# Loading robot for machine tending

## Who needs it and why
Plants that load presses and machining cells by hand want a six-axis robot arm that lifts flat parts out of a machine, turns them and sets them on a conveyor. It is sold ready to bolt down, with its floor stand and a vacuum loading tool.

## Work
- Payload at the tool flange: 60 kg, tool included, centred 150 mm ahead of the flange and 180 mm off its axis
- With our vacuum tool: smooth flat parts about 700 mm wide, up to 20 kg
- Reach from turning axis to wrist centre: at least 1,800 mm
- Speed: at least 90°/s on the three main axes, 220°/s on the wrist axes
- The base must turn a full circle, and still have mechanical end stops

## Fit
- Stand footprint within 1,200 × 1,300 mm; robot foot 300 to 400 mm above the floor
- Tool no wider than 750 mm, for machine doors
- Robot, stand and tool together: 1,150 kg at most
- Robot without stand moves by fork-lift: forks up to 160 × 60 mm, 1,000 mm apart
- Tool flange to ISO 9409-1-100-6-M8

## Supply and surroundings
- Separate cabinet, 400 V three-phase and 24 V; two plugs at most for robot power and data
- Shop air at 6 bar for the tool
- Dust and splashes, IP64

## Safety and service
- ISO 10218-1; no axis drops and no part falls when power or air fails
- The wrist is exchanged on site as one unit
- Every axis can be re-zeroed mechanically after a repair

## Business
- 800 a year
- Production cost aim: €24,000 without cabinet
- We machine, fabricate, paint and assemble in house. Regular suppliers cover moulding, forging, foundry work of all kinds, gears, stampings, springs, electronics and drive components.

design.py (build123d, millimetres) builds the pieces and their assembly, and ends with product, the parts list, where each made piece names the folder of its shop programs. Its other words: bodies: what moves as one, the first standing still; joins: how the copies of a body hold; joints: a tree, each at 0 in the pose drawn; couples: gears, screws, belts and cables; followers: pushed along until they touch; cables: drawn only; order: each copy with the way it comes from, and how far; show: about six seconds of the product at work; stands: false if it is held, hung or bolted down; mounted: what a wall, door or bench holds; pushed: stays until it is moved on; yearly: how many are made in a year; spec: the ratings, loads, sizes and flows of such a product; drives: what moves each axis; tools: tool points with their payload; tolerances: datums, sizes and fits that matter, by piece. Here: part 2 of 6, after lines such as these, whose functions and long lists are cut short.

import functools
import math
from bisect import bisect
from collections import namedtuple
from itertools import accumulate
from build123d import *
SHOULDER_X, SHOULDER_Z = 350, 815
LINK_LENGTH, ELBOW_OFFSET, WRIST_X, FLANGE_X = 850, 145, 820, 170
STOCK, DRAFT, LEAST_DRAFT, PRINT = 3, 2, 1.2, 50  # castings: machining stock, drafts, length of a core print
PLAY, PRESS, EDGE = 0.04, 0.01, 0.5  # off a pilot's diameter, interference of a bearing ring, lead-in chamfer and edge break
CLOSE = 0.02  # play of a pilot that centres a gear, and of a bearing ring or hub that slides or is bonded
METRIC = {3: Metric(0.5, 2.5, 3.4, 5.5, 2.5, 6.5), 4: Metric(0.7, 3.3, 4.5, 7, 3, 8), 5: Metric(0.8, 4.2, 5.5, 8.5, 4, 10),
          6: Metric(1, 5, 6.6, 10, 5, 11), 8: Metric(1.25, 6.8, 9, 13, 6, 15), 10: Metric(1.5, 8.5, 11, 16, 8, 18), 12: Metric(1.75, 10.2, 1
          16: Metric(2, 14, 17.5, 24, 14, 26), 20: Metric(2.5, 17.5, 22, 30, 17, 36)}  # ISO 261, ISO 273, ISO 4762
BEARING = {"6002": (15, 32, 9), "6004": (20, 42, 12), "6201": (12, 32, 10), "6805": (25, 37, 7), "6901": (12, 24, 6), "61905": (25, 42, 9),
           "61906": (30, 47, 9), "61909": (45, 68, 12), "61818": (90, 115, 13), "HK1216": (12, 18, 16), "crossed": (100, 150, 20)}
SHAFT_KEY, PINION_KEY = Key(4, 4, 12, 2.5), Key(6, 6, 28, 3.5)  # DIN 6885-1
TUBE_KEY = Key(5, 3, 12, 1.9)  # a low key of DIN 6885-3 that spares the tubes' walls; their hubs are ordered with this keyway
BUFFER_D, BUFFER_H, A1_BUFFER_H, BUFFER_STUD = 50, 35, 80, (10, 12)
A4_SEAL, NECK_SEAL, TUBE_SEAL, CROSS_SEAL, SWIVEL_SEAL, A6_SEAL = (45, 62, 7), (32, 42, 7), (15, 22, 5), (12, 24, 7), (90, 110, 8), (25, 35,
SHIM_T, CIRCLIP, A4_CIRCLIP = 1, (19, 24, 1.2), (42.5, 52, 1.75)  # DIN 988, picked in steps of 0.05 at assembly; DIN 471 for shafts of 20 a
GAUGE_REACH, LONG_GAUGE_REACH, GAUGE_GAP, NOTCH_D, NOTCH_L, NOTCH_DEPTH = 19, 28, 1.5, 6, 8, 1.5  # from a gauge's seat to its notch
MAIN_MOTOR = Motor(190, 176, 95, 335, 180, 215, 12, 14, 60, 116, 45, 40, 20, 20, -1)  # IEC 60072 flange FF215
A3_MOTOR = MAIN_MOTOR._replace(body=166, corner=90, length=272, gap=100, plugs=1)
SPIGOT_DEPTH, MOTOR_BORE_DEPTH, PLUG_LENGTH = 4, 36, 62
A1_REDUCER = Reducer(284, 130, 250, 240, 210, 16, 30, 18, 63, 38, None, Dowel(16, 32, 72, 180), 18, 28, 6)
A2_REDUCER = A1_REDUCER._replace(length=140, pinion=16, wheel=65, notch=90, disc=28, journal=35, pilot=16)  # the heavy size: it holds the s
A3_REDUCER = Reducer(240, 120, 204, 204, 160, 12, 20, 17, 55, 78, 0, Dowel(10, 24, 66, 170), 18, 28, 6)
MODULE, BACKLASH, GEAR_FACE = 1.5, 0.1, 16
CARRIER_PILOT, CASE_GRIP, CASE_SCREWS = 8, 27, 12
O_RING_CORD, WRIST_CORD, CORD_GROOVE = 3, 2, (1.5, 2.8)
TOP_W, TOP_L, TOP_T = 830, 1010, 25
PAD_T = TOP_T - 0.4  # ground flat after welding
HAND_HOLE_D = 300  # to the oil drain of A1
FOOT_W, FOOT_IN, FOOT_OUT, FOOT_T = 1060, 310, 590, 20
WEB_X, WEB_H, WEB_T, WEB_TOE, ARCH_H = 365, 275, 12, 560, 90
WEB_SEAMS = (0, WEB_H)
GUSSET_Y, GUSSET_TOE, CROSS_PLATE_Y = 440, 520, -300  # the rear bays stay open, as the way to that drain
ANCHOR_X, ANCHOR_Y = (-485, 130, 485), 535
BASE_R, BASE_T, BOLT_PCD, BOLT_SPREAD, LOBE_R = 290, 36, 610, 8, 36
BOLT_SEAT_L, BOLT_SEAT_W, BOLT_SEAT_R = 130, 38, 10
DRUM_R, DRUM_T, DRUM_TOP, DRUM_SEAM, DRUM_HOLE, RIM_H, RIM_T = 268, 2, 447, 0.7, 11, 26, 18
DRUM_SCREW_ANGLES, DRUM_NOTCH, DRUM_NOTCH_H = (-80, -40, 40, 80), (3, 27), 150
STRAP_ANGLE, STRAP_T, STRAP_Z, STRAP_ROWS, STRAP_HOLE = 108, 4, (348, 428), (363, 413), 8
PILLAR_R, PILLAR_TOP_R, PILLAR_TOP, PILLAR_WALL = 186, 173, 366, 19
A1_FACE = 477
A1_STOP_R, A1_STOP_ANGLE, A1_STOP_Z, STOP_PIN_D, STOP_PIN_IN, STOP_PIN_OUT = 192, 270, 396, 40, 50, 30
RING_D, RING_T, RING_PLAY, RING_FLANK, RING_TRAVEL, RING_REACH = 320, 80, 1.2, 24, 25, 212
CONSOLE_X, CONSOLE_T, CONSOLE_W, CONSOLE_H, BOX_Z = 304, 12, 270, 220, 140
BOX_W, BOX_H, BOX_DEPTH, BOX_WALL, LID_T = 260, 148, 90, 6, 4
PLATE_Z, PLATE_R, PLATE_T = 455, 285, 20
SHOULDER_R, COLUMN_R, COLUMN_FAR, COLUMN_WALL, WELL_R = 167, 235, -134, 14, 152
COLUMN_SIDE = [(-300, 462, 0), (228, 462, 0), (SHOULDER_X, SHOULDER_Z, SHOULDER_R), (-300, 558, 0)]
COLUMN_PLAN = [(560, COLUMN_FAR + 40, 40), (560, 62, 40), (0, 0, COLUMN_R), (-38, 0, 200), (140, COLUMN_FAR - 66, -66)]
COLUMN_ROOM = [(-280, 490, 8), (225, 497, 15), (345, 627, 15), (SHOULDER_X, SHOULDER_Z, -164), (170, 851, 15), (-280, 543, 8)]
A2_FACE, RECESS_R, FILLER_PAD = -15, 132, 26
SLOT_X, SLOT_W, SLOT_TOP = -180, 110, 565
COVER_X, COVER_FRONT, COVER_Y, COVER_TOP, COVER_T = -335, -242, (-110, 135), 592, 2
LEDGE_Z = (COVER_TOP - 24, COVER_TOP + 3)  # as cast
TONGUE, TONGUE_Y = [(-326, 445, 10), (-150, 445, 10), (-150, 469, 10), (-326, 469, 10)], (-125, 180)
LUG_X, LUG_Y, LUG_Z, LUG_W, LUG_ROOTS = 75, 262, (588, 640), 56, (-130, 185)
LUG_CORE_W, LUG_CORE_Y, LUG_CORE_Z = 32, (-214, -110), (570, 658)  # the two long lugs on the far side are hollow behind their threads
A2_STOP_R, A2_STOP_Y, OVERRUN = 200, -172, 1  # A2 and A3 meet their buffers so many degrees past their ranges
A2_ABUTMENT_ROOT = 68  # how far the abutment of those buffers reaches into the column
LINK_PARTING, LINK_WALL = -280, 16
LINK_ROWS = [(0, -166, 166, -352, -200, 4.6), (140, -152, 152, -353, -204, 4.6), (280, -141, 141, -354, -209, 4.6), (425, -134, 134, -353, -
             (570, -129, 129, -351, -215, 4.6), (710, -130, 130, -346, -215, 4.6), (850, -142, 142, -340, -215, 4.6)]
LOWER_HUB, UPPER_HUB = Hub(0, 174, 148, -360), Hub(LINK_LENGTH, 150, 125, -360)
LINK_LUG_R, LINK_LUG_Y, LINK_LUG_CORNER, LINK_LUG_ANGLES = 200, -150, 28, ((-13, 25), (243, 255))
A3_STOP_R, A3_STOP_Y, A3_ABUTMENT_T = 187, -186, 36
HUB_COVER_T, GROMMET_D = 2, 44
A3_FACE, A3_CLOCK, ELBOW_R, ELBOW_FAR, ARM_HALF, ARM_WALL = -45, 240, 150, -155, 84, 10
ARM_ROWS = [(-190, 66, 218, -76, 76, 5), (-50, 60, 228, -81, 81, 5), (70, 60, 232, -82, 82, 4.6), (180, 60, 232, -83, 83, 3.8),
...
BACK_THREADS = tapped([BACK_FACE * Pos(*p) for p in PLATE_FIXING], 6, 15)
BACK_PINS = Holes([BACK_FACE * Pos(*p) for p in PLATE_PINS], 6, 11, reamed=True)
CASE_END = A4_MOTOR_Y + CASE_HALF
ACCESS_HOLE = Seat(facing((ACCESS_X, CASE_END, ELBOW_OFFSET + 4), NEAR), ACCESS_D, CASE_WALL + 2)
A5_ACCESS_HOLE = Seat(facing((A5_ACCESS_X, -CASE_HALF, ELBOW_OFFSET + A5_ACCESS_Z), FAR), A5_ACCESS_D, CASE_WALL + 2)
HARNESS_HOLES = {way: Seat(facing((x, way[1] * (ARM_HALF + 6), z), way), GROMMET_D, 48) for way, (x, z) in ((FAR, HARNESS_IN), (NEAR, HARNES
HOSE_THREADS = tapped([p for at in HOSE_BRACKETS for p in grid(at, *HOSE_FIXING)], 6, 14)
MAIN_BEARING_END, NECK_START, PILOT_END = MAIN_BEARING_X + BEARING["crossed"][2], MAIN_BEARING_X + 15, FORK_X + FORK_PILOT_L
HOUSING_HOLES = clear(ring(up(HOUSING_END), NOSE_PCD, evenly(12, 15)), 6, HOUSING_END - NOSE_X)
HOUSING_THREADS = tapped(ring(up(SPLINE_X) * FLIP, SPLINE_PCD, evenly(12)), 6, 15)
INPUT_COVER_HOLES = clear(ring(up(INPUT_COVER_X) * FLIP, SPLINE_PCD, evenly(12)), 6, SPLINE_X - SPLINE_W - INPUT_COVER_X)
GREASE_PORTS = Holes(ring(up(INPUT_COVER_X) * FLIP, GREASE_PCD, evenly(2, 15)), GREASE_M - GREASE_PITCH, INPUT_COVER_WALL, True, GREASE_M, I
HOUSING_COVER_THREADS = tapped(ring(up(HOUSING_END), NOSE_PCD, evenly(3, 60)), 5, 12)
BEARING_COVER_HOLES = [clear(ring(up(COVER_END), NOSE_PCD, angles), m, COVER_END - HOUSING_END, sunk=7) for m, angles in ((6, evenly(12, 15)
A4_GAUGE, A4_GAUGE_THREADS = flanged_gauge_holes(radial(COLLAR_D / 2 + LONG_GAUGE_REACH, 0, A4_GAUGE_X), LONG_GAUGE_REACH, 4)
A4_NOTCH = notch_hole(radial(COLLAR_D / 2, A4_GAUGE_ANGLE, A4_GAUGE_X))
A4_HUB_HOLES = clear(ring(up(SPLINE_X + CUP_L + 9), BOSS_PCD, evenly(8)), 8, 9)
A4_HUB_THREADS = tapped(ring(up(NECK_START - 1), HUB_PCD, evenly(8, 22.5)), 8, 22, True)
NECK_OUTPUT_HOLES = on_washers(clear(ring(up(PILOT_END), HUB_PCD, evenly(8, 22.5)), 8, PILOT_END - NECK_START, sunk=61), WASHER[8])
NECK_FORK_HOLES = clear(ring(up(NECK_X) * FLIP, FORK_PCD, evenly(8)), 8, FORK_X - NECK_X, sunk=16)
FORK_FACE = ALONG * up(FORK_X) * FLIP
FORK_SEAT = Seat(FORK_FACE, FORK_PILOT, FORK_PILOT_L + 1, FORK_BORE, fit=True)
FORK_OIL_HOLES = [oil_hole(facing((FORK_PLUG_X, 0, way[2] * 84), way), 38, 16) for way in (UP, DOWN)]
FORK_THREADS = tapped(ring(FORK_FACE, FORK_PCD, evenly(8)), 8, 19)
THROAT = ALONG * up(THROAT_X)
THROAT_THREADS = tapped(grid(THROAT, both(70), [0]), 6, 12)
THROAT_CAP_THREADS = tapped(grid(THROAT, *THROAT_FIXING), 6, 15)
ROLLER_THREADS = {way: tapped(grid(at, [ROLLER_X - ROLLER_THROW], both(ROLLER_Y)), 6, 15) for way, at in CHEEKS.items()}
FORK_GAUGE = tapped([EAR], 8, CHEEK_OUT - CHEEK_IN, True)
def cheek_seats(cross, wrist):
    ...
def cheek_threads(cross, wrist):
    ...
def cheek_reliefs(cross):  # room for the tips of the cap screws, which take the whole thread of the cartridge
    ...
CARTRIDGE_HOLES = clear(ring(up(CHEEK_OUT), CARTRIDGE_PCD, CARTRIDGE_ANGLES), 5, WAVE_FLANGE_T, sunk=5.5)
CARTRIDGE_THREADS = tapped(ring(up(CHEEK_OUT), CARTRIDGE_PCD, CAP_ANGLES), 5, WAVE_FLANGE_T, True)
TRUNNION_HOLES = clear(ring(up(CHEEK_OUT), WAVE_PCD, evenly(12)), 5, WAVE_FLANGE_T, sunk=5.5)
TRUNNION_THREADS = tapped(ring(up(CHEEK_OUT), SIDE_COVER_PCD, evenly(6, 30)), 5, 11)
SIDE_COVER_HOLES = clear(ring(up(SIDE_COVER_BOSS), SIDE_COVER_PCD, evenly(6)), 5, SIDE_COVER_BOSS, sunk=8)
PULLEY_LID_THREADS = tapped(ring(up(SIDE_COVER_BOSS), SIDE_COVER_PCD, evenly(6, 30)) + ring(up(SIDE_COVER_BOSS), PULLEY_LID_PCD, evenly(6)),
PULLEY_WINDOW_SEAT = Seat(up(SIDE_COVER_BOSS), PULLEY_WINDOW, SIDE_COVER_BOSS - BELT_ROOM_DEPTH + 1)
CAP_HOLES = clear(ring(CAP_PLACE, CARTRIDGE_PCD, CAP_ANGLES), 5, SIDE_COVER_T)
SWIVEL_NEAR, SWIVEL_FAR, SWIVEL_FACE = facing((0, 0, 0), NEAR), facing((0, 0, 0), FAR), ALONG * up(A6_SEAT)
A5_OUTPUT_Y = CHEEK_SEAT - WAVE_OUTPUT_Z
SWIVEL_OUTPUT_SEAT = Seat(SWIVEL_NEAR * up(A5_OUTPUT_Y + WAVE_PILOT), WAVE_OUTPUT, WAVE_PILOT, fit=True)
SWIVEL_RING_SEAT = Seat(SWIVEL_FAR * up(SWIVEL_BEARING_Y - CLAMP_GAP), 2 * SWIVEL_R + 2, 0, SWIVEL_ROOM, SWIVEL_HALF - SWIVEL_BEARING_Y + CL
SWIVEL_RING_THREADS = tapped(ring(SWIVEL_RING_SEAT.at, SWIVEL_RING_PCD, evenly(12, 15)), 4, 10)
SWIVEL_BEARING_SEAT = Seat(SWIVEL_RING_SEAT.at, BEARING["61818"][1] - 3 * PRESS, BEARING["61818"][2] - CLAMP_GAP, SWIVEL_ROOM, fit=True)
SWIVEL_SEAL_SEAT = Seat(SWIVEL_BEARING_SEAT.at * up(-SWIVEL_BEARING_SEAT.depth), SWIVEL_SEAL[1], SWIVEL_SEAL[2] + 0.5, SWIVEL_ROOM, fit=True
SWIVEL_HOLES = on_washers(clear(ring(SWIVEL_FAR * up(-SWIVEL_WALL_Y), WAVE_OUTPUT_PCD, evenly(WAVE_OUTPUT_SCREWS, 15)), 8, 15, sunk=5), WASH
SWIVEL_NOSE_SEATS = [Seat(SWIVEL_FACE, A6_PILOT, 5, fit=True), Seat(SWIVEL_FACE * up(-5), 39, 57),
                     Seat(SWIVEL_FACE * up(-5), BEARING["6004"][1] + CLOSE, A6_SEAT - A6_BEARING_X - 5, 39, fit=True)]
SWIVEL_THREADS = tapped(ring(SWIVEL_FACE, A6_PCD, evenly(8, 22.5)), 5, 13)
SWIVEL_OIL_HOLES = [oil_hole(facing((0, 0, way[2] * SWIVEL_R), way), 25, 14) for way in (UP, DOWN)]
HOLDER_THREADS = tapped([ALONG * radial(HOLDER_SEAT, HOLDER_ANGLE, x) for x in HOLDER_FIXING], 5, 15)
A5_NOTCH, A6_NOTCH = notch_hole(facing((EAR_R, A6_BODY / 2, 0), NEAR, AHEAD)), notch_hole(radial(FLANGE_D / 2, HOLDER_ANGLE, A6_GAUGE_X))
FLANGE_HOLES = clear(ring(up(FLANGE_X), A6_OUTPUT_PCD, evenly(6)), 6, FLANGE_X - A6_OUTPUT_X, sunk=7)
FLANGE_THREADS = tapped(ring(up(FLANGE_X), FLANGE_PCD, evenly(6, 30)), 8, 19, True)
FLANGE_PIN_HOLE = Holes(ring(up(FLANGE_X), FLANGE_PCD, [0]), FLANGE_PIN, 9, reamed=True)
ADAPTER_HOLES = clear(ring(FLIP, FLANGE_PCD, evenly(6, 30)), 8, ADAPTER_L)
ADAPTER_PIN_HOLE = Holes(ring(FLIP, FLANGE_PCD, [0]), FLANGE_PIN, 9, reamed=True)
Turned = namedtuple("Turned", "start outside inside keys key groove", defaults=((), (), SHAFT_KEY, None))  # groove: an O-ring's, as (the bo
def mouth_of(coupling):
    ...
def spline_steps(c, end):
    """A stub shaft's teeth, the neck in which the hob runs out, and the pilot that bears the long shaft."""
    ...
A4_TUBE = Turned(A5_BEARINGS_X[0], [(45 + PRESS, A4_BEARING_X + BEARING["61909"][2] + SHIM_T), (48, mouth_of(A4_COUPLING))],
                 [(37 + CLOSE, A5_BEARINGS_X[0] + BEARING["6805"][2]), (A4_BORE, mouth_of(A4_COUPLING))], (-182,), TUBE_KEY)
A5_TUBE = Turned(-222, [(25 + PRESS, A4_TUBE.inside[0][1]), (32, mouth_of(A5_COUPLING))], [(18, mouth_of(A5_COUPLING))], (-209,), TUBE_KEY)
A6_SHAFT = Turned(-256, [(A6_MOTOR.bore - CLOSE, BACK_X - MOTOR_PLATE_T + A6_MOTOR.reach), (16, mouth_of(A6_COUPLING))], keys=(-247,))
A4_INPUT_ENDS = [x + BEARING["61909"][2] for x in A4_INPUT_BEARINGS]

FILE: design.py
A4_STUB = Turned(A4_COUPLING.start, [*spline_steps(A4_COUPLING, 278), (45 + PRESS, A4_INPUT_ENDS[0]), (44.9, A4_INPUT_BEARINGS[1]), (45 + PRESS, A4_INPUT_ENDS[1]),
                                     (50, A4_GENERATOR_X), (45 - CLOSE, SPLINE_X - 1)],
                 [(27, A5_STUB_BEARING_X - 2), (A4_BORE, A5_STUB_BEARING_X), (37 + CLOSE, SPLINE_X - 1)], (329,), TUBE_KEY)
A4_CLIP_GROOVE = (A4_CIRCLIP[0], A4_INPUT_BEARINGS[0] - A4_CIRCLIP[2] - 0.1, A4_INPUT_BEARINGS[0])
A5_STUB = Turned(A5_COUPLING.start, [*spline_steps(A5_COUPLING, A5_STUB_BEARING_X - 4), (25 - CLOSE, SPLINE_X + 4), (32, 478), (31.9, A5_BEARINGS_X[1]), (30 + PRESS, 520)],
                 [(18, A6_BEARINGS_X[0] + BEARING["HK1216"][2]), (17, 508), (TUBE_SEAL[1], A6_BEARINGS_X[1]), (24 + CLOSE, 520)], (507.5,), TUBE_KEY)
A6_STUB = Turned(A6_COUPLING.start, [*spline_steps(A6_COUPLING, A6_BEARINGS_X[0] - 1), (12, A5_STUB.inside[0][1] + 3), (15, 504), (14.9, A6_BEARINGS_X[1]),
                                     (12 + PRESS, CROSS_X - SMALL_MITRE.front)], keys=(529,))
A5_CROSS_SHAFT = Turned(LARGE_MITRE.front, [(12 + PRESS, LARGE_MITRE.back + SHIM_T), (16, CROSS_BEARINGS[0]), (12 + PRESS, CROSS_SHAFT_END)], keys=(36, WRIST_BELT_Y))
A6_CROSS_SHAFT = Turned(SMALL_MITRE.front, [(12 + PRESS, SMALL_MITRE.back + SHIM_T), (16, CROSS_BEARINGS[0]), (12 + PRESS, CROSS_SHAFT_END)], keys=(22.5, WRIST_BELT_Y))
CARTRIDGE = Turned(CROSS_BEARINGS[0], [(CARTRIDGE_D - PLAY, CHEEK_SEAT), (CARTRIDGE_FLANGE, CHEEK_OUT)],
                   [(32 + CLOSE, CROSS_BEARINGS[0] + BEARING["6201"][2]), (CROSS_SEAL[1], CROSS_BEARINGS[1]), (32 + CLOSE, CHEEK_OUT)], groove=(CARTRIDGE_D, 61))
# The swivel bearing slides on the trunnion, so that the A5 reducer alone locates the swivel along its axis.
TRUNNION = Turned(21, [(90 - CLOSE, CHEEK_BOSS), (WAVE_BODY - PLAY, CHEEK_SEAT), (WAVE_FLANGE, CHEEK_OUT)], [(72, CROSS_BEARINGS[0]), *CARTRIDGE.inside])
# Housing and cover clamp the outer ring of the A4 bearing, hub and neck its inner ring. The neck's waist gives a key room to take the whole wrist off the arm
WRIST_HOUSING = Turned(SPLINE_X - 6, [(NOSE_BORE - 4, NOSE_X - 8), (NOSE_PILOT - PLAY, NOSE_X), (2 * NOSE_R, HOUSING_END)],
                       [(SPLINE_D, SPLINE_X), (WAVE_OUTPUT + 2, 367), (COLLAR_D + 4, MAIN_BEARING_X - 2), (138, MAIN_BEARING_X), (150 + CLOSE, HOUSING_END)])
INPUT_COVER = Turned(A4_INPUT_BEARINGS[0], [(80, INPUT_COVER_X), (NOSE_BORE - 4, SPLINE_X - SPLINE_W + 5)],
                     [(68 + CLOSE, A4_INPUT_ENDS[0]), (A4_SEAL[1], A4_INPUT_BEARINGS[1]), (68 + CLOSE, INPUT_COVER_X + INPUT_COVER_WALL), (WAVE_OUTPUT + 2, SPLINE_X - SPLINE_W),
                      (SPLINE_D, SPLINE_X - SPLINE_W + 5)])
BEARING_COVER = Turned(MAIN_BEARING_END, [(150 - PLAY, HOUSING_END + CLAMP_GAP), (2 * NOSE_R, COVER_END)], [(138, MAIN_BEARING_END + 2), (COLLAR_D + 2, COVER_END)])
A4_HUB = Turned(SPLINE_X + CUP_L - WAVE_PILOT, [(COLLAR_D, MAIN_BEARING_X), (100 - CLOSE, NECK_START - 1)], [(BOSS_D, SPLINE_X + CUP_L), (A4_BORE, SPLINE_X + CUP_L + 9), (66, NECK_START - 1)])
NECK = Turned(NECK_START, [(100 - CLOSE, MAIN_BEARING_END), (COLLAR_D, NECK_X), (NECK_D, FORK_X), (FORK_PILOT - PLAY, PILOT_END), (62, 500)],
              [(37, A5_BEARINGS_X[1] - NECK_SEAL[2] - 1), (NECK_SEAL[1], A5_BEARINGS_X[1]), (47 + CLOSE, 500)], groove=(FORK_PILOT, FORK_X + 4.5))
A6_FRONT_BEARING_END = A6_SEAT - 4.2
A6_FRONT_BEARING_X = A6_FRONT_BEARING_END - BEARING["61905"][2]
A6_SLEEVE = Turned(A6_BEARING_X + BEARING["6004"][2], [(42 - CLOSE, A6_FRONT_BEARING_X)], [(A6_SEAL[1], A6_FRONT_BEARING_X)])
STOP_PIN = Turned(-STOP_PIN_IN, [(STOP_PIN_D - 2 * PLAY, STOP_PIN_OUT)], [(METRIC[12].clear, STOP_PIN_OUT - 13), (METRIC[12].sink, STOP_PIN_OUT)])
TOOL_FLANGE = Turned(151, [(FLANGE_D - PLAY, FLANGE_X)], [(A6_OUTPUT, A6_OUTPUT_X), (0, 162), (FLANGE_BORE, FLANGE_X)])  # its solid web shuts the grease room of A6
ADAPTER = Turned(-6, [(FLANGE_BORE - 2 * PLAY, 0), (ADAPTER_D, ADAPTER_L)], [(50, ADAPTER_L)])


def pinion_blank(gear):
    end = gear.wall + MOTOR_BORE_DEPTH - MAIN_MOTOR.reach
    return Turned(-GEAR_FACE, [(MODULE * (gear.pinion + 2), 0), (MAIN_MOTOR.bore - CLOSE, end)], [(6.6, end)], (end - 18,), PINION_KEY)


# ================================================================ features that many pieces share
def stepped(start, steps, side):
    """The (radius, z) line of a stepped diameter with its corners chamfered; side is 1 outside and -1 in a bore, where a diameter of 0 is a web."""
    line = []
    for k, (d, end) in enumerate(steps):
        r, begin = d / 2, steps[k - 1][1] if k else start
        proud = [d > 0 and (not 0 <= j < len(steps) or side * (d - steps[j][0]) > 2 * EDGE) for j in (k - 1, k + 1)]
        line += [(r - side * EDGE, begin), (r, begin + EDGE)] if proud[0] else [(r, begin)]
        line += [(r, end - EDGE), (r - side * EDGE, end)] if proud[1] else [(r, end)]
    return line


def spun(*points):
    """A solid of revolution about z through (radius, z) points."""
    with BuildPart() as solid:
        with BuildSketch(Plane.XZ):
            Polygon(*[p for k, p in enumerate(points) if p != points[k - 1]], align=None)
        revolve(axis=Axis.Z)
    return solid.part


def tube(outer, inner, z0, z1):
    return spun((inner / 2, z0), (outer / 2, z0), (outer / 2, z1), (inner / 2, z1))


def cone(r, z0, z1, draft=DRAFT):
    """A drafted round of radius r at z0 that widens toward z1."""
    return spun((0, z0), (r, z0), (r + lean(z1 - z0, draft), z1), (0, z1))


def cut(*solids):
    add(list(solids), mode=Mode.SUBTRACT)


def blend(solid, radius, mode=Mode.ADD):
    """Adds or cuts a solid and rounds the seam that it makes."""
    add(solid, mode=mode)
    fillet(edges(Select.NEW), radius)


def on_seam(ends, seams):
    """Whether an edge with these ends lies on a weld seam; the seams run along x at these y."""
    a, b = ends
    return any(abs(a.Y - y) + abs(b.Y - y) < 0.01 for y in seams)


def break_edges(*flats, holes=False, seams=()):
    """Chamfers the outlines of these faces, and their holes where a hand meets those; edges that are welded stay square."""
    chamfer([edge for flat in flats for edge in (flat if holes else flat.outer_wire()).edges() if not on_seam((edge @ 0, edge @ 1), seams)], EDGE)


def key_places(piece):
    """The floors of a shaft's keyways."""
    return [facing((next(d for d, end in piece.outside if end > z) / 2 - piece.key.depth, 0, z), AHEAD) for z in piece.keys]


@functools.cache
def make_key(key):
    with BuildPart() as bar:
        with BuildSketch():
            SlotOverall(key.length, key.width)
        extrude(amount=key.height)
    return bar.part


def turned(piece):
    bore = stepped(piece.start, piece.inside, -1) or [(0, piece.start), (0, piece.outside[-1][1])]
    with BuildPart() as part:
        add(spun(*stepped(piece.start, piece.outside, 1), *bore[::-1]))
        for at in key_places(piece):
            cut(at * make_key(piece.key))
        if piece.groove:
            (d, z), (depth, width) = piece.groove, CORD_GROOVE
            cut(tube(d + 1, d - 2 * depth, z - width / 2, z + width / 2))
    return part.part


def key_for(d):
    return SHAFT_KEY if d < 17 else PINION_KEY if d < 22 else TUBE_KEY


def keyed_bore(d, z0, z1):
    key = key_for(d)
    with BuildPart() as bore:
        with BuildSketch(Plane.XY.offset(z0)):
            Circle(d / 2)
            Rectangle(d / 2 + key.height - key.depth + 0.2, key.width, align=(Align.MIN, Align.CENTER))
        extrude(amount=z1 - z0)
    return bore.part


def hole_shape(h):
    """A hole with its thread, counterbore or spot face and drill point."""
    r, top = h.d / 2, h.above + 0.5
    line = [(0, top), (h.sink / 2, top), (h.sink / 2, -h.sink_depth)] if h.sink else [(0, top)]
    line += [(h.thread / 2, line[-1][1]), (h.thread / 2, -h.thread_depth), (r, -h.thread_depth)] if h.thread else [(r, line[-1][1])]
    point = 0 if h.through or h.reamed else r * math.tan(math.radians(20))
    return spun(*line, (r, -h.depth), (0, -h.depth - point))


def drill(*patterns):
    cut(*[at * shape for h, shape in zip(patterns, map(hole_shape, patterns)) for at in h.places])


def seat_shape(s):
    """A round seat; one that fits has a lead-in chamfer."""
    r = s.d / 2
    mouth = [(r, -EDGE), (r + 2 * EDGE, EDGE), (0, EDGE)] if s.fit else [(r, s.above + 1), (0, s.above + 1)]
    return s.at * spun((0, -s.depth), (r, -s.depth), *mouth)


def bore(*seats):
    cut(*map(seat_shape, seats))


def skim(at, length, width, height=2 * STOCK):
    """Takes the machining stock off a face."""
    with Locations(at):
        Box(length, width, height, align=ON_FLOOR, mode=Mode.SUBTRACT)


def outline(circles, grow=0):
    """A face bounded by circles (x, y, r), anticlockwise, and their tangents; a negative r is a hollow, 0 a corner."""
    circles = [(x, y, r + grow if r else 0) for x, y, r in circles]
    runs, edges = [], []
    for (x0, y0, r0), (x1, y1, r1) in zip(circles, circles[1:] + circles[:1]):
        heading = math.atan2(y1 - y0, x1 - x0) + math.asin((r0 - r1) / math.hypot(x1 - x0, y1 - y0))
        way = Vector(math.cos(heading), math.sin(heading))
        out = Vector(way.Y, -way.X)
        runs.append((Vector(x0, y0) + out * r0, Vector(x1, y1) + out * r1, way))
    for (a, b, way), (c, _, _) in zip(runs, runs[1:] + runs[:1]):
        edges += [Edge.make_line(a, b)] + ([Edge.make_tangent_arc(b, way, c)] if (c - b).length > 1e-6 else [])
    return Face(Wire(edges))


def slab(circles, y0, y1, parting=0, edge=0, draft=DRAFT):
    """A side outline (x, z) from y0 to y1, drafted away from the parting, with the edges of its ends rounded."""
    face = Plane.XZ.offset(-parting) * outline(circles)
    with BuildPart() as part:
        for y in {y0, y1} - {parting}:
            extrude(face if y < parting else -face, amount=abs(y - parting), taper=draft)
        if edge:
            fillet([e for f in part.faces().filter_by(Plane.XZ) if abs(f.center().Y - parting) > 1 for e in f.edges()], edge)
    return part.part


def block(x0, x1, z0, z1, r):
    """The circles of a rounded rectangle."""
    return [(x0 + r, z0 + r, r), (x1 - r, z0 + r, r), (x1 - r, z1 - r, r), (x0 + r, z1 - r, r)]


def abutment(stop, corners, root):
    """A drafted lug that backs a buffer and reaches root below its axis; corners are (angle, along the radius, across it, radius)."""
    circles = [(*tuple((Rot(0, 0, angle) * Pos(u, v)).position)[:2], r) for angle, u, v, r in corners]
    x, y = (sum(c[k] for c in circles) / len(circles) for k in (0, 1))
    circles.sort(key=lambda c: math.atan2(c[1] - y, c[0] - x))
    with BuildPart() as lug:
        extrude(stop.frame * up(-root) * outline(circles, lean(root, stop.draft)), amount=root + BUFFER_D / 2 - 1, taper=stop.draft)
    return lug.part


def backing(face, r, *spots):
    """Corners of radius r at (along the radius, behind this face)."""
    angle, offset = face
    return [(angle, u, offset + math.copysign(r + behind, offset), r) for u, behind in spots]


def section(x, z0, z1, y0, y1, power, parting):
    """A link's outline across x. power 2 is an ellipse and 4 nearly square; both halves lean in from the parting."""
    middle, half, edges = (z0 + z1) / 2, (z1 - z0) / 2, []
    for high in (y1 - parting, y0 - parting):
        inset = lean(high)
        turns = [k * math.pi / 400 for k in range(401)]
        rise = [abs(math.sin(t)) ** (2 / power) if 0 < k < 400 else 0 for k, t in enumerate(turns)]
        fine = [Vector(x, parting + high * r, middle + (half - inset * r) * math.copysign(abs(math.cos(t)) ** (2 / power), math.cos(t))) for t, r in zip(turns, rise)]
        run = [0, *accumulate((b - a).length for a, b in zip(fine, fine[1:]))]
        spots = [(bisect(run, s := run[-1] * k / 12) - 1, s) for k in range(1, 12)]
        points = [fine[0], *(fine[i] + (fine[i + 1] - fine[i]) * ((s - run[i]) / (run[i + 1] - run[i])) for i, s in spots), fine[-1]]
        ways = [Vector(0, way * high, -inset).normalized() * (run[-1] / 12) for way in (1, -1)]
        edges.append(Edge.make_spline(points, ways, parameters=list(range(13)), scale=False))
    return Wire(edges)


def lofted(rows, parting=0, wall=0):
    return Solid.make_loft([section(x, z0 + wall, z1 - wall, y0 + wall, y1 - wall, n, parting) for x, z0, z1, y0, y1, n in rows])


def vee(length):
    """A zeroing notch along x."""
    with BuildPart() as notch:
        with BuildSketch(Plane.YZ):
            Polygon((0, -NOTCH_DEPTH), (NOTCH_DEPTH + 1, 1), (-NOTCH_DEPTH - 1, 1), align=None)
        extrude(amount=length / 2, both=True)
    return notch.part


def gear_outline(teeth, module=MODULE, backlash=BACKLASH, addendum=1, dedendum=1.25):
    """Involute spur teeth of 20 degrees, one of them centred on x."""
    pitch, pressure = module * teeth / 2, math.radians(20)
    base, tip, root = pitch * math.cos(pressure), pitch + addendum * module, pitch - dedendum * module

    def half_angle(r):
        roll = math.acos(min(base / r, 1))
        return math.degrees((math.pi * module / 2 - backlash) / (2 * pitch) + math.tan(pressure) - pressure - math.tan(roll) + roll)

    low, edges = max(base, root), []
    for a in evenly(teeth):
        for side in (-1, 1):
            edges.append(Edge.make_three_point_arc(*[polar(r, a + side * half_angle(r)) for r in (low, (low + tip) / 2, tip)]))
            if low > root:
                edges.append(Edge.make_line(*[polar(r, a + side * half_angle(low)) for r in (root, low)]))
        edges.append(Edge.make_three_point_arc(*[polar(tip, a + side * half_angle(tip)) for side in (-1, 0, 1)]))
        edges.append(Edge.make_three_point_arc(*[polar(root, a + b) for b in (half_angle(low), 180 / teeth, 360 / teeth - half_angle(low))]))
    return Face(Wire(edges))


def broached_outline(coupling):
    return gear_outline(coupling.teeth, coupling.module, backlash=0, addendum=1.25, dedendum=1)


# ================================================================ base
def foot_outline(grow=0):
    return outline([c for lobe in evenly(3) for c in [*[(*polar(BOLT_PCD / 2, lobe + a), LOBE_R) for a in both(BOLT_SPREAD)], (0, 0, BASE_R)]], grow)


@functools.cache
def base_skin():
    """Three-lobed foot, rim for the drum, pillar, and a heel for the junction box's console."""
    rim, heel = DRUM_R - DRUM_T, CONSOLE_T - CONSOLE_X - STOCK
    with BuildPart() as base:
        extrude(up(-STOCK) * foot_outline(), amount=BASE_T + STOCK, taper=DRAFT)
        fillet(base.edges().group_by(Axis.Z)[-1], 8)
        blend(spun((0, 0), (PILLAR_R + 2, 0), (PILLAR_TOP_R, PILLAR_TOP - STOCK), (0, PILLAR_TOP - STOCK)), 16)
        add(spun((rim - RIM_T - 2, 10), (rim, 10), (rim, BASE_T), (rim - 0.5, BASE_T + RIM_H), (rim - RIM_T + 1, BASE_T + RIM_H)))
        for face in A1_STOP.faces:  # ribs that back the A1 buffers
            add(abutment(A1_STOP, backing(face, 4, (150, 0), (RING_REACH - 2, 0), (RING_REACH - 14, 34), (136, 46)), A1_STOP_Z - BASE_T))
        cut(cone(RING_D / 2 + 6, PILLAR_TOP - STOCK, PLATE_Z))
        add(up(PILLAR_TOP) * spun((0, -STOCK), (RING_D / 2 + 5, -STOCK), (RING_D / 2 - 1, STOCK), (0, STOCK)))
        extrude(up(-STOCK) * outline(block(heel, -PILLAR_R, *both(CONSOLE_W / 2 - 12), 10)), amount=BASE_T, taper=LEAST_DRAFT)
        cut(cone(A1_REDUCER.case / 2 + 6, SEAT_1.position.Z + A1_REDUCER.pilot, PILLAR_TOP + 2 * STOCK))
    return base.part


def base_core():
    with BuildPart() as core:
        add(cone(PILLAR_TOP_R + 3 - PILLAR_WALL, SEAT_1.position.Z - CASE_GRIP - 2, -STOCK))
        fillet(core.edges().sort_by(Axis.Z)[-1], 14)
    return core.part


def make_base():
    with BuildPart() as base:
        add(base_skin())
        cut(base_core())
        skim(FLIP, 800, 800)
        skim(CONSOLE_FACE, 300, 300)
        bore(RING_TRACK, case_seat(SEAT_1, A1_REDUCER))
        cut(FOOT_SLOT_FLOOR * make_key(FOOT_SLOT))
        with BuildSketch(*BOLT_SEATS):
            RectangleRounded(BOLT_SEAT_W, BOLT_SEAT_L, BOLT_SEAT_R)
        extrude(amount=FOOT_HOLES.sink_depth + 1, mode=Mode.SUBTRACT)
        drill(case_holes(SEAT_1, A1_REDUCER), drain_hole(SEAT_1, A1_REDUCER), FOOT_HOLES, FOOT_PIN_HOLE, DRUM_THREADS, A1_STOP_THREADS, HEEL_THREADS)
    return base.part

# ================================================================ rotating column
@functools.cache
def column_skin():
    """A shoe that rises from the round plate to the shoulder barrel, with lugs for the fork pockets."""
    low, top = PLATE_Z - STOCK, PLATE_Z + PLATE_T
    flare = [(0, low, 0), (PLATE_R, low, 0), (PLATE_R - 7, top - 8, 7), (COLUMN_R + 24, top + 26, -25), (COLUMN_R - 22, top + 26, 18), (0, top + 60, 0)]
    with BuildPart() as column:
        add(slab(COLUMN_SIDE, -250, 250))
        extrude(up(400) * outline(COLUMN_PLAN), amount=700, mode=Mode.INTERSECT)
        fillet([e for e in column.edges(Select.NEW) if e.bounding_box().max.Z > top + 25], 22)
        for x in both(LUG_X):
            lug = block(x - LUG_W / 2, x + LUG_W / 2, LUG_Z[0] - 30, LUG_Z[1] + 30, 12)
            blend(slab(lug, LUG_ROOTS[1], LUG_Y + STOCK, parting=LUG_ROOTS[1]), 8)
            blend(slab(lug, -LUG_Y - STOCK, LUG_ROOTS[0], parting=LUG_ROOTS[0]), 8)
        blend(JOINT_2 * cone(RECESS_R, A2_REDUCER.wall + STOCK, 300, 2 * DRAFT), 6, Mode.SUBTRACT)
        cut(JOINT_2 * cone(A2_REDUCER.case / 2 + 3, -CARRIER_PILOT, -140, 1.5))
        revolve(Plane.XZ * outline(flare), Axis.Z)
        add(slab(TONGUE, *TONGUE_Y, edge=5, draft=LEAST_DRAFT))
        add(slab(block(COVER_FRONT - 24, -170, *LEDGE_Z, 8), COVER_Y[0] + 8, COVER_Y[1] - 8, draft=LEAST_DRAFT))  # ledge for the harness cover
        add(slab(block(SHOULDER_X - FILLER_PAD, SHOULDER_X + FILLER_PAD, SHOULDER_Z + SHOULDER_R - 12, FILLER_FACE.position.Z + STOCK, 2), *both(FILLER_PAD)))
        add(abutment(A2_STOP, [corner for face in A2_STOP.faces for corner in backing(face, 6, (A2_STOP_R - 26, 0), (A2_STOP_R + 22, 0))], 50))
        skim(up(low) * FLIP, 800, 800, 30)
    return column.part


def harness_slot():
    return slab(block(COVER_X - PRINT, SLOT_X, PLATE_Z - 20, SLOT_TOP - 6, 10), -SLOT_W / 2, SLOT_W / 2, edge=6)


@functools.cache
def column_core():
    """The room inside, the hollows of the far lugs, the well of the A1 motor with its rounded lip, the pocket for its reducer and the harness slot."""
    seat = A1_FACE + A1_REDUCER.wall + STOCK
    with BuildPart() as lip:
        add(up(8.2) * slab(COLUMN_SIDE, -180, 180, parting=-180))
        cut(tube(2 * WELL_R, 0, seat - 10, 1000))
        fillet(lip.edges(Select.NEW), 7)
    with BuildPart() as well:
        add(tube(2 * WELL_R + 30, 0, seat, SHOULDER_Z + 130))
        cut(lip.part)
        split(bisect_by=Plane.ZX)
        mirror(about=Plane.ZX)
    with BuildPart() as core:
        add(slab(COLUMN_ROOM, -225, 225))
        extrude(up(400) * outline(COLUMN_PLAN, -COLUMN_WALL - 3), amount=700, mode=Mode.INTERSECT)
        cut(tube(2 * WELL_R + 24, 0, 400, seat), STOP_PIN_SOCKET.at * tube(STOP_PIN_D + 30, 0, -STOP_PIN_IN - 38, 0))
        cut(A2_ABUTMENT * cone(30, -A2_ABUTMENT_ROOT, 0, 20))
        add([slab(block(x - LUG_CORE_W / 2, x + LUG_CORE_W / 2, *LUG_CORE_Z, 5), *LUG_CORE_Y, parting=LUG_CORE_Y[1], edge=5) for x in both(LUG_X)])
        add(well.part)
        add(harness_slot())
        add(tube(A1_REDUCER.case + 8, 0, PLATE_Z - 20, A1_FACE - CARRIER_PILOT))
    return core.part


def make_column():
    with BuildPart() as column:
        add(column_skin())
        cut(column_core())
        skim(up(PLATE_Z) * FLIP, 800, 800)
        break_edges(column.faces().sort_by(Axis.Z)[0])
        skim(FILLER_FACE, 80, 80)
        skim(Pos(COVER_FRONT - 18, 0, COVER_TOP - COVER_T), 40, 300, 10)
        for way in (NEAR, FAR):
            skim(facing((0, way[1] * LUG_Y, sum(LUG_Z) / 2), way), 130, 230)
        bore(A2_LEAD_PASSAGE, STOP_PIN_SOCKET)
        for joint, gear in ((JOINT_1, A1_REDUCER), (JOINT_2, A2_REDUCER)):
            bore(*motor_seats(joint, gear), *carrier_seats(joint, gear))
            drill(carrier_holes(joint, gear), carrier_dowel_hole(joint, gear), motor_holes(joint * up(gear.wall), MAIN_MOTOR, 24))
        drill(*LUG_THREADS.values(), COVER_THREADS, STOP_PIN_THREAD, A2_STOP_THREADS, SLOT_THREADS, COLUMN_CLAMP_THREADS, A1_GAUGE, A2_GAUGE, A1_FILLER, A2_FILLER)
        drill(A1_GAUGE_THREADS, A1_RISER, HOLD_DOWN_THREADS)
    return column.part


# ================================================================ link arm
LINK_ENDS = ((LOWER_HUB, SEAT_2, A2_REDUCER), (UPPER_HUB, SEAT_3, A3_REDUCER))


def barrel(x, r, y0, y1, parting=0, edge=0):
    """A hub about y, drafted away from the parting."""
    with BuildPart() as hub:
        add(facing((x, 0, 0), NEAR, BEHIND if x <= 0 else AHEAD) * spun((0, y0), (r - lean(parting - y0), y0), (r, parting), (r - lean(y1 - parting), y1), (0, y1)))
        if edge:
            fillet([e for f in hub.faces().filter_by(Plane.XZ) for e in f.edges()], edge)
    return hub.part


def stop_lugs(root, corner):
    """The outlines of the two lugs that meet the buffers of A2."""
    return [[(*polar(r, angle), corner) for r, angle in ((root, a), (LINK_LUG_R, a), (LINK_LUG_R, b), (root, b))] for a, b in LINK_LUG_ANGLES]


@functools.cache
def link_skin():
    first, second = (slab(lug, LINK_PARTING, LINK_LUG_Y, LINK_PARTING, 16) for lug in stop_lugs(LINK_LUG_R - 45, LINK_LUG_CORNER))
    with BuildPart() as link:
        add(lofted(LINK_ROWS, LINK_PARTING))
        for hub, seat, gear in LINK_ENDS:
            blend(barrel(hub.x, hub.r, hub.outer - 20, seat.position.Y + gear.pilot, LINK_PARTING, 5), 20)
            cut(HUB_FACES[hub] * tube(2 * hub.r + 60, 0, STOCK, 30))
        blend(first, 6)
        add(second)
        for face in A3_STOP.faces:
            add(abutment(A3_STOP, backing(face, 6, *[(A3_STOP_R + u, behind) for u in both(21) for behind in (0, A3_ABUTMENT_T - 12)]), 39))
    return link.part


@functools.cache
def link_core():
    with BuildPart() as core:
        add(lofted(LINK_ROWS, LINK_PARTING, LINK_WALL))
        for hub, seat, _ in LINK_ENDS:
            add(seat * tube(2 * hub.room, 0, hub.outer - STOCK - seat.position.Y, -CASE_GRIP - 2))
        add([slab(lug, LINK_PARTING + LINK_WALL, LINK_LUG_Y - 28, LINK_PARTING + LINK_WALL, 4) for lug in stop_lugs(LOWER_HUB.room - 10, 11)])
        cut(SEAT_2 * tube(2 * LOWER_HUB.room, 0, -CASE_GRIP - 2, 0))  # the floor of the A2 seat keeps its thickness beside the lugs
    return core.part


def make_link_arm():
    with BuildPart() as link:
        add(link_skin())
        cut(link_core())
        for hub, seat, gear in LINK_ENDS:
            bore(Seat(HUB_FACES[hub], 2 * hub.r, 0, above=STOCK), case_seat(seat, gear))
            drill(case_holes(seat, gear), case_pin_hole(seat, gear), drain_hole(seat, gear), HUB_COVER_THREADS[hub])
        drill(A3_STOP_THREADS, LINK_EARTH)
    return link.part


# ================================================================ arm
def motor_plate_outline(grow=0):
    """The L of the three wrist motors, seen from behind: x up, y toward the near side."""
    r = 24
    near, low, side = A4_MOTOR_Y + CASE_HALF - r, A5_MOTOR_Z - CASE_HALF + r, CASE_HALF - r
    return outline([(side, -side, r), (side, near, r), (-side, near, r), (-CASE_HALF - 10, CASE_HALF + 10, -10), (low, side, r), (low, -side, r)], grow)


def motor_scoop(grow=0):
    """The recess of the A3 motor, which widens through the belt case."""
    floor, rim, end = A3_REDUCER.wall + STOCK, ARM_HALF + 12 - A3_FACE, CASE_END + 1 - A3_FACE
    return JOINT_3 * spun((0, floor), (RECESS_R + grow, floor), (RECESS_R + 2 + grow, rim), (SCOOP_R + grow, end), (0, end))


@functools.cache
def arm_skin():
    """Tube, web and elbow barrel, and behind them the belt case that carries the wrist motors."""
    with BuildPart() as case:
        add(slab(CASE_SIDE, -CASE_HALF - 4, CASE_END, draft=LEAST_DRAFT))
        fillet([e for f in case.faces().filter_by(Plane.XZ) for e in f.edges()], 18)
        add(slab(block(-260, -110, ELBOW_OFFSET + A5_MOTOR_Z - CASE_HALF - 2, 120, 24), -CASE_HALF, CASE_HALF, edge=16))
        skim(BACK_FACE * up(STOCK), 800, 800, 100)
    with BuildPart() as arm:
        add(lofted(ARM_ROWS))
        blend(lofted(WEB_ROWS), 20)
        blend(barrel(0, ELBOW_R, ELBOW_FAR, ARM_HALF + 10, edge=5), 8)
        add(case.part)
        lug = [(*polar(A3_STOP_R, ARM_LUG_ANGLE + a), ARM_LUG_R) for a in both(1)]  # stop lug of A3 and its root
        add(slab(lug, ARM_LUG_Y, ARM_LUG_ROOT, parting=ARM_LUG_ROOT, edge=6))
        add(slab([(*polar(r, ARM_LUG_ANGLE), 26) for r in (ELBOW_R - 10, A3_STOP_R - 7)], ELBOW_FAR + 10, ARM_LUG_ROOT, parting=ARM_LUG_ROOT))
        add([hole.at * cone(GROMMET_D / 2 + 9, 0, -52, 8) for hole in HARNESS_HOLES.values()])
        for x in HOSE_X:  # pads for the hose brackets
            add(slab(block(x - 6, x + HOSE_BRACKET_FOOT + 4, 175, HOSE_PAD_Z, 6), 9 - ARM_HALF, 10))
        cut(motor_scoop(), JOINT_3 * cone(A3_REDUCER.case / 2 + 4, -CARRIER_PILOT, ELBOW_FAR - A3_FACE - 1))
        blend(JOINT_3 * cone(ELBOW_RING[0] / 2 - 2, GALLERY_Y[1] - A3_FACE, -20), 2, Mode.SUBTRACT)  # oil room
    return arm.part


@functools.cache
def arm_core():
    with BuildPart() as core:
        add([lofted(rows, wall=ARM_WALL) for rows in (ARM_ROWS, WEB_ROWS)])
        add(slab(block(-190, -100, -66, 120, 8), -58, 58))
        add(ALONG * tube(800, 0, *ARM_ROOM_X), mode=Mode.INTERSECT)
        cut(JOINT_3 * tube(2 * ELBOW_R - 14, 0, -200, 200))
        add(slab(GALLERY_SIDE, *GALLERY_Y, parting=GALLERY_Y[0], draft=0))  # between the reducer's wall and the motor's
        cut(JOINT_3 * tube(ELBOW_RING[1], 0, -200, 200))
        add(slab([(*polar(r, ARM_LUG_ANGLE), ARM_LUG_CORE_R) for r in ARM_LUG_CORE_AT], *ARM_LUG_CORE_Y, parting=ARM_LUG_CORE_Y[1], edge=8))
        add(SHAFT_LINE * tube(NOSE_BORE, 0, ARM_ROOM_X[1] - 5, NOSE_X + STOCK))
        add(SHAFT_LINE * tube(A4_BEARING_SEAT.rough, 0, BACK_X, 200))
        extrude(BACK_FACE * up(STOCK) * motor_plate_outline(-CASE_WALL), amount=BACK_X - STOCK - CASE_FLOOR_X)
        add(slab(CASE_ROOM, 50, CASE_END - CASE_WALL, parting=50, draft=0) - motor_scoop(14))
    return core.part


def make_arm():
    with BuildPart() as arm:
        add(arm_skin())
        cut(arm_core())
        skim(NOSE_FACE, 200, 200)
        skim(BACK_FACE, 600, 600)
        bore(*motor_seats(JOINT_3, A3_REDUCER), *carrier_seats(JOINT_3, A3_REDUCER), NOSE_SEAT, RETAINER_SEAT, A4_BEARING_SEAT, ACCESS_HOLE, A5_ACCESS_HOLE, *HARNESS_HOLES.values())
        drill(carrier_holes(JOINT_3, A3_REDUCER), motor_holes(JOINT_3 * up(A3_REDUCER.wall), A3_MOTOR, 24), NOSE_THREADS, BACK_THREADS, BACK_PINS, HOSE_THREADS, ARM_CLAMP_THREADS,
              carrier_dowel_hole(JOINT_3, A3_REDUCER), RETAINER_THREADS, A3_GAUGE, A3_FILLER)
    return arm.part


# ================================================================ wrist castings
@functools.cache
def fork_skin():
    with BuildPart() as fork:
        add(lofted(FORK_ROWS))
        half = Face(section(*FORK_ROWS[-1], 0)) & Pos(WRIST_X, 0, 0) * Solid.make_box(20, 2 * CHEEK_OUT + 20, 100, Plane((-10, -CHEEK_OUT - 10, 0)))
        revolve(half.faces(), Axis((WRIST_X, 0, 0), NEAR), 180)
        add(Pos(WRIST_X, 0, 0) * slab([(*polar(EAR_R - 30, EAR_ANGLE), 28), (*polar(EAR_R, EAR_ANGLE), 13)], 0, CHEEK_OUT + 10))  # bears the gauge of A5
        for at in (WRIST_NEAR, WRIST_FAR):
            skim(at * up(CHEEK_OUT + STOCK), 300, 800, 50)
    return fork.part


def fork_gap():
    return slab(block(THROAT_X + STOCK, WRIST_X + 140, -140, 140, 20), -CHEEK_IN, CHEEK_IN, edge=6, draft=0)


@functools.cache
def fork_core():
    """The gear room, the gap between the cheeks and the cheeks' bores."""
    with BuildPart() as core:
        add(fork_gap())
        cut(*[at * cone(SWIVEL_R, CHEEK_BOSS, CHEEK_IN + 1, 12) for at in (WRIST_NEAR, WRIST_FAR)])
        add(WRIST_NEAR * tube(WAVE_BODY - 8, 0, -CHEEK_OUT - STOCK, CHEEK_OUT + STOCK))
        add(ALONG * tube(FORK_BORE, 0, FORK_X - STOCK, THROAT_X + STOCK + 1))
    return core.part


def make_wrist_fork():
    with BuildPart() as fork:
        add(fork_skin())
        cut(fork_core())
        skim(FORK_FACE, 200, 200)
        skim(THROAT, 200, THROAT_W)
        for cross, wrist in ((CROSS_NEAR, WRIST_NEAR), (CROSS_FAR, WRIST_FAR)):
            skim(wrist * up(CHEEK_OUT), 300, 800)
            bore(*cheek_seats(cross, wrist))
            drill(*cheek_threads(cross, wrist), cheek_reliefs(cross))
        break_edges(fork.faces().sort_by(Axis.X)[0])
        bore(FORK_SEAT)
        drill(FORK_THREADS, THROAT_THREADS, THROAT_CAP_THREADS, FORK_GAUGE, *FORK_OIL_HOLES, *ROLLER_THREADS.values())
    return fork.part


@functools.cache
def swivel_skin():
    r = A6_BODY / 2
    with BuildPart() as swivel:
        add(slab([(0, 0, SWIVEL_R), (88, -20, 12), (88, 20, 12)], -SWIVEL_HALF, SWIVEL_HALF, edge=4))
        add(ALONG * spun((0, 50), (48, 50), (49, SWIVEL_NOSE - 6), (r, SWIVEL_NOSE + 2), (r, A6_SEAT + STOCK), (0, A6_SEAT + STOCK)))
        cut(SWIVEL_NEAR * cone(WAVE_BODY / 2 + 2, A5_OUTPUT_Y + WAVE_PILOT, SWIVEL_HALF + 1))
        skim(HOLDER_THREADS.places[1], 40, 60)
    return swivel.part


def swivel_core():
    return SWIVEL_FAR * cone(SWIVEL_ROOM / 2 - 1, -SWIVEL_WALL_Y, SWIVEL_HALF, 1.5)


def make_swivel_housing():
    with BuildPart() as swivel:
        add(swivel_skin())
        cut(swivel_core())
        skim(SWIVEL_FACE, 130, 130)
        bore(SWIVEL_OUTPUT_SEAT, SWIVEL_RING_SEAT, SWIVEL_BEARING_SEAT, SWIVEL_SEAL_SEAT, *SWIVEL_NOSE_SEATS)
        drill(SWIVEL_HOLES, SWIVEL_RING_THREADS, SWIVEL_THREADS, HOLDER_THREADS, A5_NOTCH, *SWIVEL_OIL_HOLES)
    return swivel.part


@functools.cache
def side_cover_skin():
    back = CROSS_X - WRIST_X
    with BuildPart() as cover:
        loft([up(z) * outline([(back, 0, a), (0, 0, b)], grow) for z, (a, b), grow in
              ((-STOCK, SIDE_COVER_FOOT, 0.3), (4, SIDE_COVER_FOOT, 0), (SIDE_COVER_T, SIDE_COVER_TOP, 0))], ruled=True)
        add(cone(SIDE_COVER_TOP[1] - 6, SIDE_COVER_BOSS, SIDE_COVER_T - 1, 30))
    return cover.part


def belt_room_outline():
    bulge = ROLLER_Y + ROLLER_THROW + ROLLER_D / 2 + 6 - BELT_ROOM
    return up(-STOCK) * outline([(x, y, BELT_ROOM) for x, y in ((CROSS_X - WRIST_X, 0), (ROLLER_X, -bulge), (0, 0), (ROLLER_X, bulge))])


def side_cover_core():
    """The room of one wrist belt; an island inside the belt's loop takes the sixth screw."""
    with BuildPart() as core:
        extrude(belt_room_outline(), amount=BELT_ROOM_DEPTH + STOCK, taper=DRAFT)
        fillet(core.edges().group_by(Axis.Z)[-1], 3)
        cut(Pos(-SIDE_COVER_PCD / 2, 0) * cone(8, -STOCK, BELT_ROOM_DEPTH + 1, 5))
    return core.part


def make_side_cover():
    with BuildPart() as cover:
        add(side_cover_skin())
        cut(side_cover_core())
        skim(FLIP, 800, 200)
        bore(PULLEY_WINDOW_SEAT)
        drill(SIDE_COVER_HOLES, CAP_HOLES, PULLEY_LID_THREADS)
    return cover.part


@functools.cache
def junction_box_skin():
    with BuildPart() as box:
        extrude(BOX_MOUTH * FLIP * outline(block(*both(BOX_W / 2), *both(BOX_H / 2), 12)), amount=BOX_DEPTH + 2 * STOCK, taper=1.5)
    return box.part


def box_room_outline():
    """With a boss in each corner for the lid's screws."""
    x, y = LID_FIXING[0][1], LID_FIXING[1][1]
    corner = [(x - 2, y - 19, 7), (x, y, -9), (x - 19, y - 2, 7)]
    return outline([c for sx, sy in ((1, 1), (-1, 1), (-1, -1), (1, -1)) for c in [(sx * a, sy * b, r) for a, b, r in corner][::sx * sy]])


def junction_box_core():
    with BuildPart() as core:
        extrude(BOX_MOUTH * FLIP * box_room_outline(), amount=BOX_DEPTH + STOCK - BOX_WALL - 2, taper=1.5)
        fillet(core.edges().group_by(Axis.Z)[0], 3)
    return core.part


def make_junction_box():
    with BuildPart() as box:
        add(junction_box_skin())
        cut(junction_box_core())
        skim(FLIP, 300, 300)
        skim(up(BOX_DEPTH), 300, 300)
        bore(BOX_PASSAGE)
        drill(BOX_HOLES, BOX_EARTH_HOLE, STANDOFF_THREADS, LID_THREADS)
    return box.part


# ================================================================ turned pieces
def drilled(solid, *patterns):
    with BuildPart() as part:
        add(solid)
        drill(*patterns)
    return part.part


def pinion(gear):
    with BuildPart() as part:
        add(turned(pinion_blank(gear)))
        with BuildSketch(Plane.XY.offset(-GEAR_FACE)):
            Circle(MODULE * gear.pinion)
            add(gear_outline(gear.pinion), mode=Mode.SUBTRACT)
        extrude(amount=GEAR_FACE, mode=Mode.SUBTRACT)
    return part.part


def make_a1_pinion():
    return pinion(A1_REDUCER)


def make_a2_pinion():
    return pinion(A2_REDUCER)


def make_a3_pinion():
    return pinion(A3_REDUCER)


def long_shaft(piece, c):
    """Its front end has a pilot bore with a wide lead-in, broached teeth, and room for the broach's chips."""
    r, floor, mouth = c.pilot / 2, c.start - CHIP_ROOM, mouth_of(c)
    with BuildPart() as shaft:
        add(turned(piece))
        cut(spun((0, c.start + TEETH_L), (r, c.start + TEETH_L), (r, mouth - c.lead), (r + c.lead, mouth), (0, mouth)), tube(c.pilot, 0, floor, c.start))
        extrude(up(c.start) * broached_outline(c), amount=TEETH_L, dir=UP, mode=Mode.SUBTRACT)
        if not piece.inside:
            drill(Holes([up(floor)], c.module * (c.teeth - 2), 1))
    return shaft.part


def stub_shaft(piece, c):
    with BuildPart() as shaft:
        add(turned(piece))
        with BuildSketch(Plane.XY.offset(c.start)):
            Circle(c.pilot / 2)
            add(gear_outline(c.teeth, c.module, COUPLING_BACKLASH), mode=Mode.SUBTRACT)
        extrude(amount=TEETH_L, mode=Mode.SUBTRACT)
    return shaft.part


def make_a4_drive_tube():
    return long_shaft(A4_TUBE, A4_COUPLING)


def make_a5_drive_tube():
    return long_shaft(A5_TUBE, A5_COUPLING)

def make_a6_drive_shaft():
    return long_shaft(A6_SHAFT, A6_COUPLING)


def make_a4_stub_shaft():  # carries the wave generator on two ball bearings of its own
    with BuildPart() as shaft:
        add(stub_shaft(A4_STUB, A4_COUPLING))
        cut(tube(A4_CIRCLIP[1], *A4_CLIP_GROOVE))
    return shaft.part


def make_a5_stub_shaft():
    return stub_shaft(A5_STUB, A5_COUPLING)


def make_a6_stub_shaft():
    return stub_shaft(A6_STUB, A6_COUPLING)


def make_a4_input_cover():  # shuts the grease room close behind the gear; with the wrist off, grease goes in at one port and out at the other
    return drilled(turned(INPUT_COVER), INPUT_COVER_HOLES, GREASE_PORTS)


def make_a5_cross_shaft():
    return turned(A5_CROSS_SHAFT)


@functools.cache
def make_a6_cross_shaft():
    return turned(A6_CROSS_SHAFT)


@functools.cache
def make_bearing_cartridge():
    return drilled(turned(CARTRIDGE), CARTRIDGE_HOLES, CARTRIDGE_THREADS)


def make_trunnion():
    return drilled(turned(TRUNNION), TRUNNION_HOLES, TRUNNION_THREADS)


def make_wrist_housing():
    return drilled(turned(WRIST_HOUSING), HOUSING_HOLES, HOUSING_THREADS, HOUSING_COVER_THREADS)


def make_a4_bearing_cover():
    return drilled(turned(BEARING_COVER), *BEARING_COVER_HOLES, A4_GAUGE, A4_GAUGE_THREADS)


def make_a4_hub():
    return drilled(turned(A4_HUB), A4_HUB_HOLES, A4_HUB_THREADS)


def make_a6_bearing_sleeve():  # spaces the two bearings of the input shaft and holds its seal
    return turned(A6_SLEEVE)


def make_stop_pin():
    return turned(STOP_PIN)


def make_wrist_neck():
    return drilled(turned(NECK), NECK_OUTPUT_HOLES, NECK_FORK_HOLES, A4_NOTCH)


def make_tool_flange():
    return drilled(turned(TOOL_FLANGE), FLANGE_HOLES, FLANGE_THREADS, FLANGE_PIN_HOLE, A6_NOTCH)


def make_tool_adapter():
    return drilled(turned(ADAPTER), ADAPTER_HOLES, ADAPTER_PIN_HOLE)


# ================================================================ plate and sheet
def plate(circles, thickness, *holes):
    """A flat piece on z = 0; holes are (diameter, places)."""
    with BuildPart() as part:
        with BuildSketch():
            add(circles if isinstance(circles, Face) else outline(circles))
            for d, places in holes:
                with Locations(*[(at.position.X, at.position.Y) for at in places]):
                    Circle(d / 2, mode=Mode.SUBTRACT)
        extrude(amount=thickness)
    return part.part


def dressed(blank, **which):
    """A plate that is too large to tumble, with the cut edges of both faces chamfered."""
    with BuildPart() as part:
        add(blank)
        break_edges(*part.faces().filter_by(Plane.XY), **which)
    return part.part


def centred(length, width, r):
    return block(*both(length / 2), *both(width / 2), r)


def corners(*points):
    return [(x, y, 0) for x, y in points]


def top_blank():
    return plate(centred(TOP_W, TOP_L, 5), TOP_T, (HAND_HOLE_D, [HERE]))


def make_pedestal_top():
    return drilled(dressed(top_blank(), holes=True), TOP_THREAD)


def pad_blank(thickness):
    return plate(foot_outline(-6), thickness, (2 * PILLAR_R, [HERE]))


def make_pedestal_pad():
    return drilled(pad_blank(PAD_T), PAD_THREADS, PAD_PINS)


ANCHORS = grid(HERE, ANCHOR_X, [-ANCHOR_Y])


def foot_blank():
    return plate(block(*both(FOOT_W / 2), -FOOT_OUT, -FOOT_IN, 5), FOOT_T, (METRIC[20].clear, ANCHORS))


@functools.cache
def make_pedestal_foot():
    return dressed(foot_blank())


def web_blank():
    arch = FOOT_IN + 10
    return plate([*corners((-WEB_TOE, 0), (-arch, 0)), (15 - arch, ARCH_H - 15, -15), (arch - 15, ARCH_H - 15, -15),
                  *corners((arch, 0), (WEB_TOE, 0), (TOP_L / 2, WEB_H), (-TOP_L / 2, WEB_H))], WEB_T)


@functools.cache
def make_pedestal_web():
    return dressed(web_blank(), seams=WEB_SEAMS)


@functools.cache
def make_pedestal_cross_plate():
    bay = WEB_X - WEB_T
    return plate(corners((0, ARCH_H), (bay, ARCH_H), (bay, WEB_H), (0, WEB_H)), WEB_T)


@functools.cache
def make_pedestal_gusset():
    root = WEB_X + WEB_T / 2
    return plate(corners((root, 0), (GUSSET_TOE, 0), (TOP_W / 2, WEB_H), (root, WEB_H)), WEB_T)


def sector(outer, t, angle, z0, z1):
    with BuildPart() as wall:
        with BuildSketch(Plane.XZ.rotated((0, 0, -angle / 2))):
            with Locations((outer - t / 2, (z0 + z1) / 2)):
                Rectangle(t, z1 - z0)
        revolve(axis=Axis.Z, revolution_arc=angle)
    return wall.part


def drum_half(notch):
    """Rolled sheet round the harness loop."""
    with BuildPart() as drum:
        add(sector(DRUM_R, DRUM_T, 180 - DRUM_SEAM, BASE_T, DRUM_TOP))
        if notch:
            cut(Rot(0, 0, sum(DRUM_NOTCH) / 2) * sector(DRUM_R + 1, DRUM_T + 2, DRUM_NOTCH[1] - DRUM_NOTCH[0], BASE_T, BASE_T + DRUM_NOTCH_H))
        drill(Holes([radial(DRUM_R, a, BASE_T + RIM_H / 2) for a in DRUM_SCREW_ANGLES], DRUM_HOLE, 2 * DRUM_T, True),
              Holes([radial(DRUM_R, a, z) for a in DRUM_SCREW_ANGLES for z in STRAP_ROWS], STRAP_HOLE, 2 * DRUM_T, True))
    return drum.part


@functools.cache
def make_drum_strap():
    """Ties the drum's halves together behind a seam."""
    return drilled(sector(DRUM_R - DRUM_T, STRAP_T, STRAP_ANGLE, *STRAP_Z), STRAP_THREADS)


def make_front_drum_half():
    return drum_half(False)


def make_rear_drum_half():
    return drum_half(True)
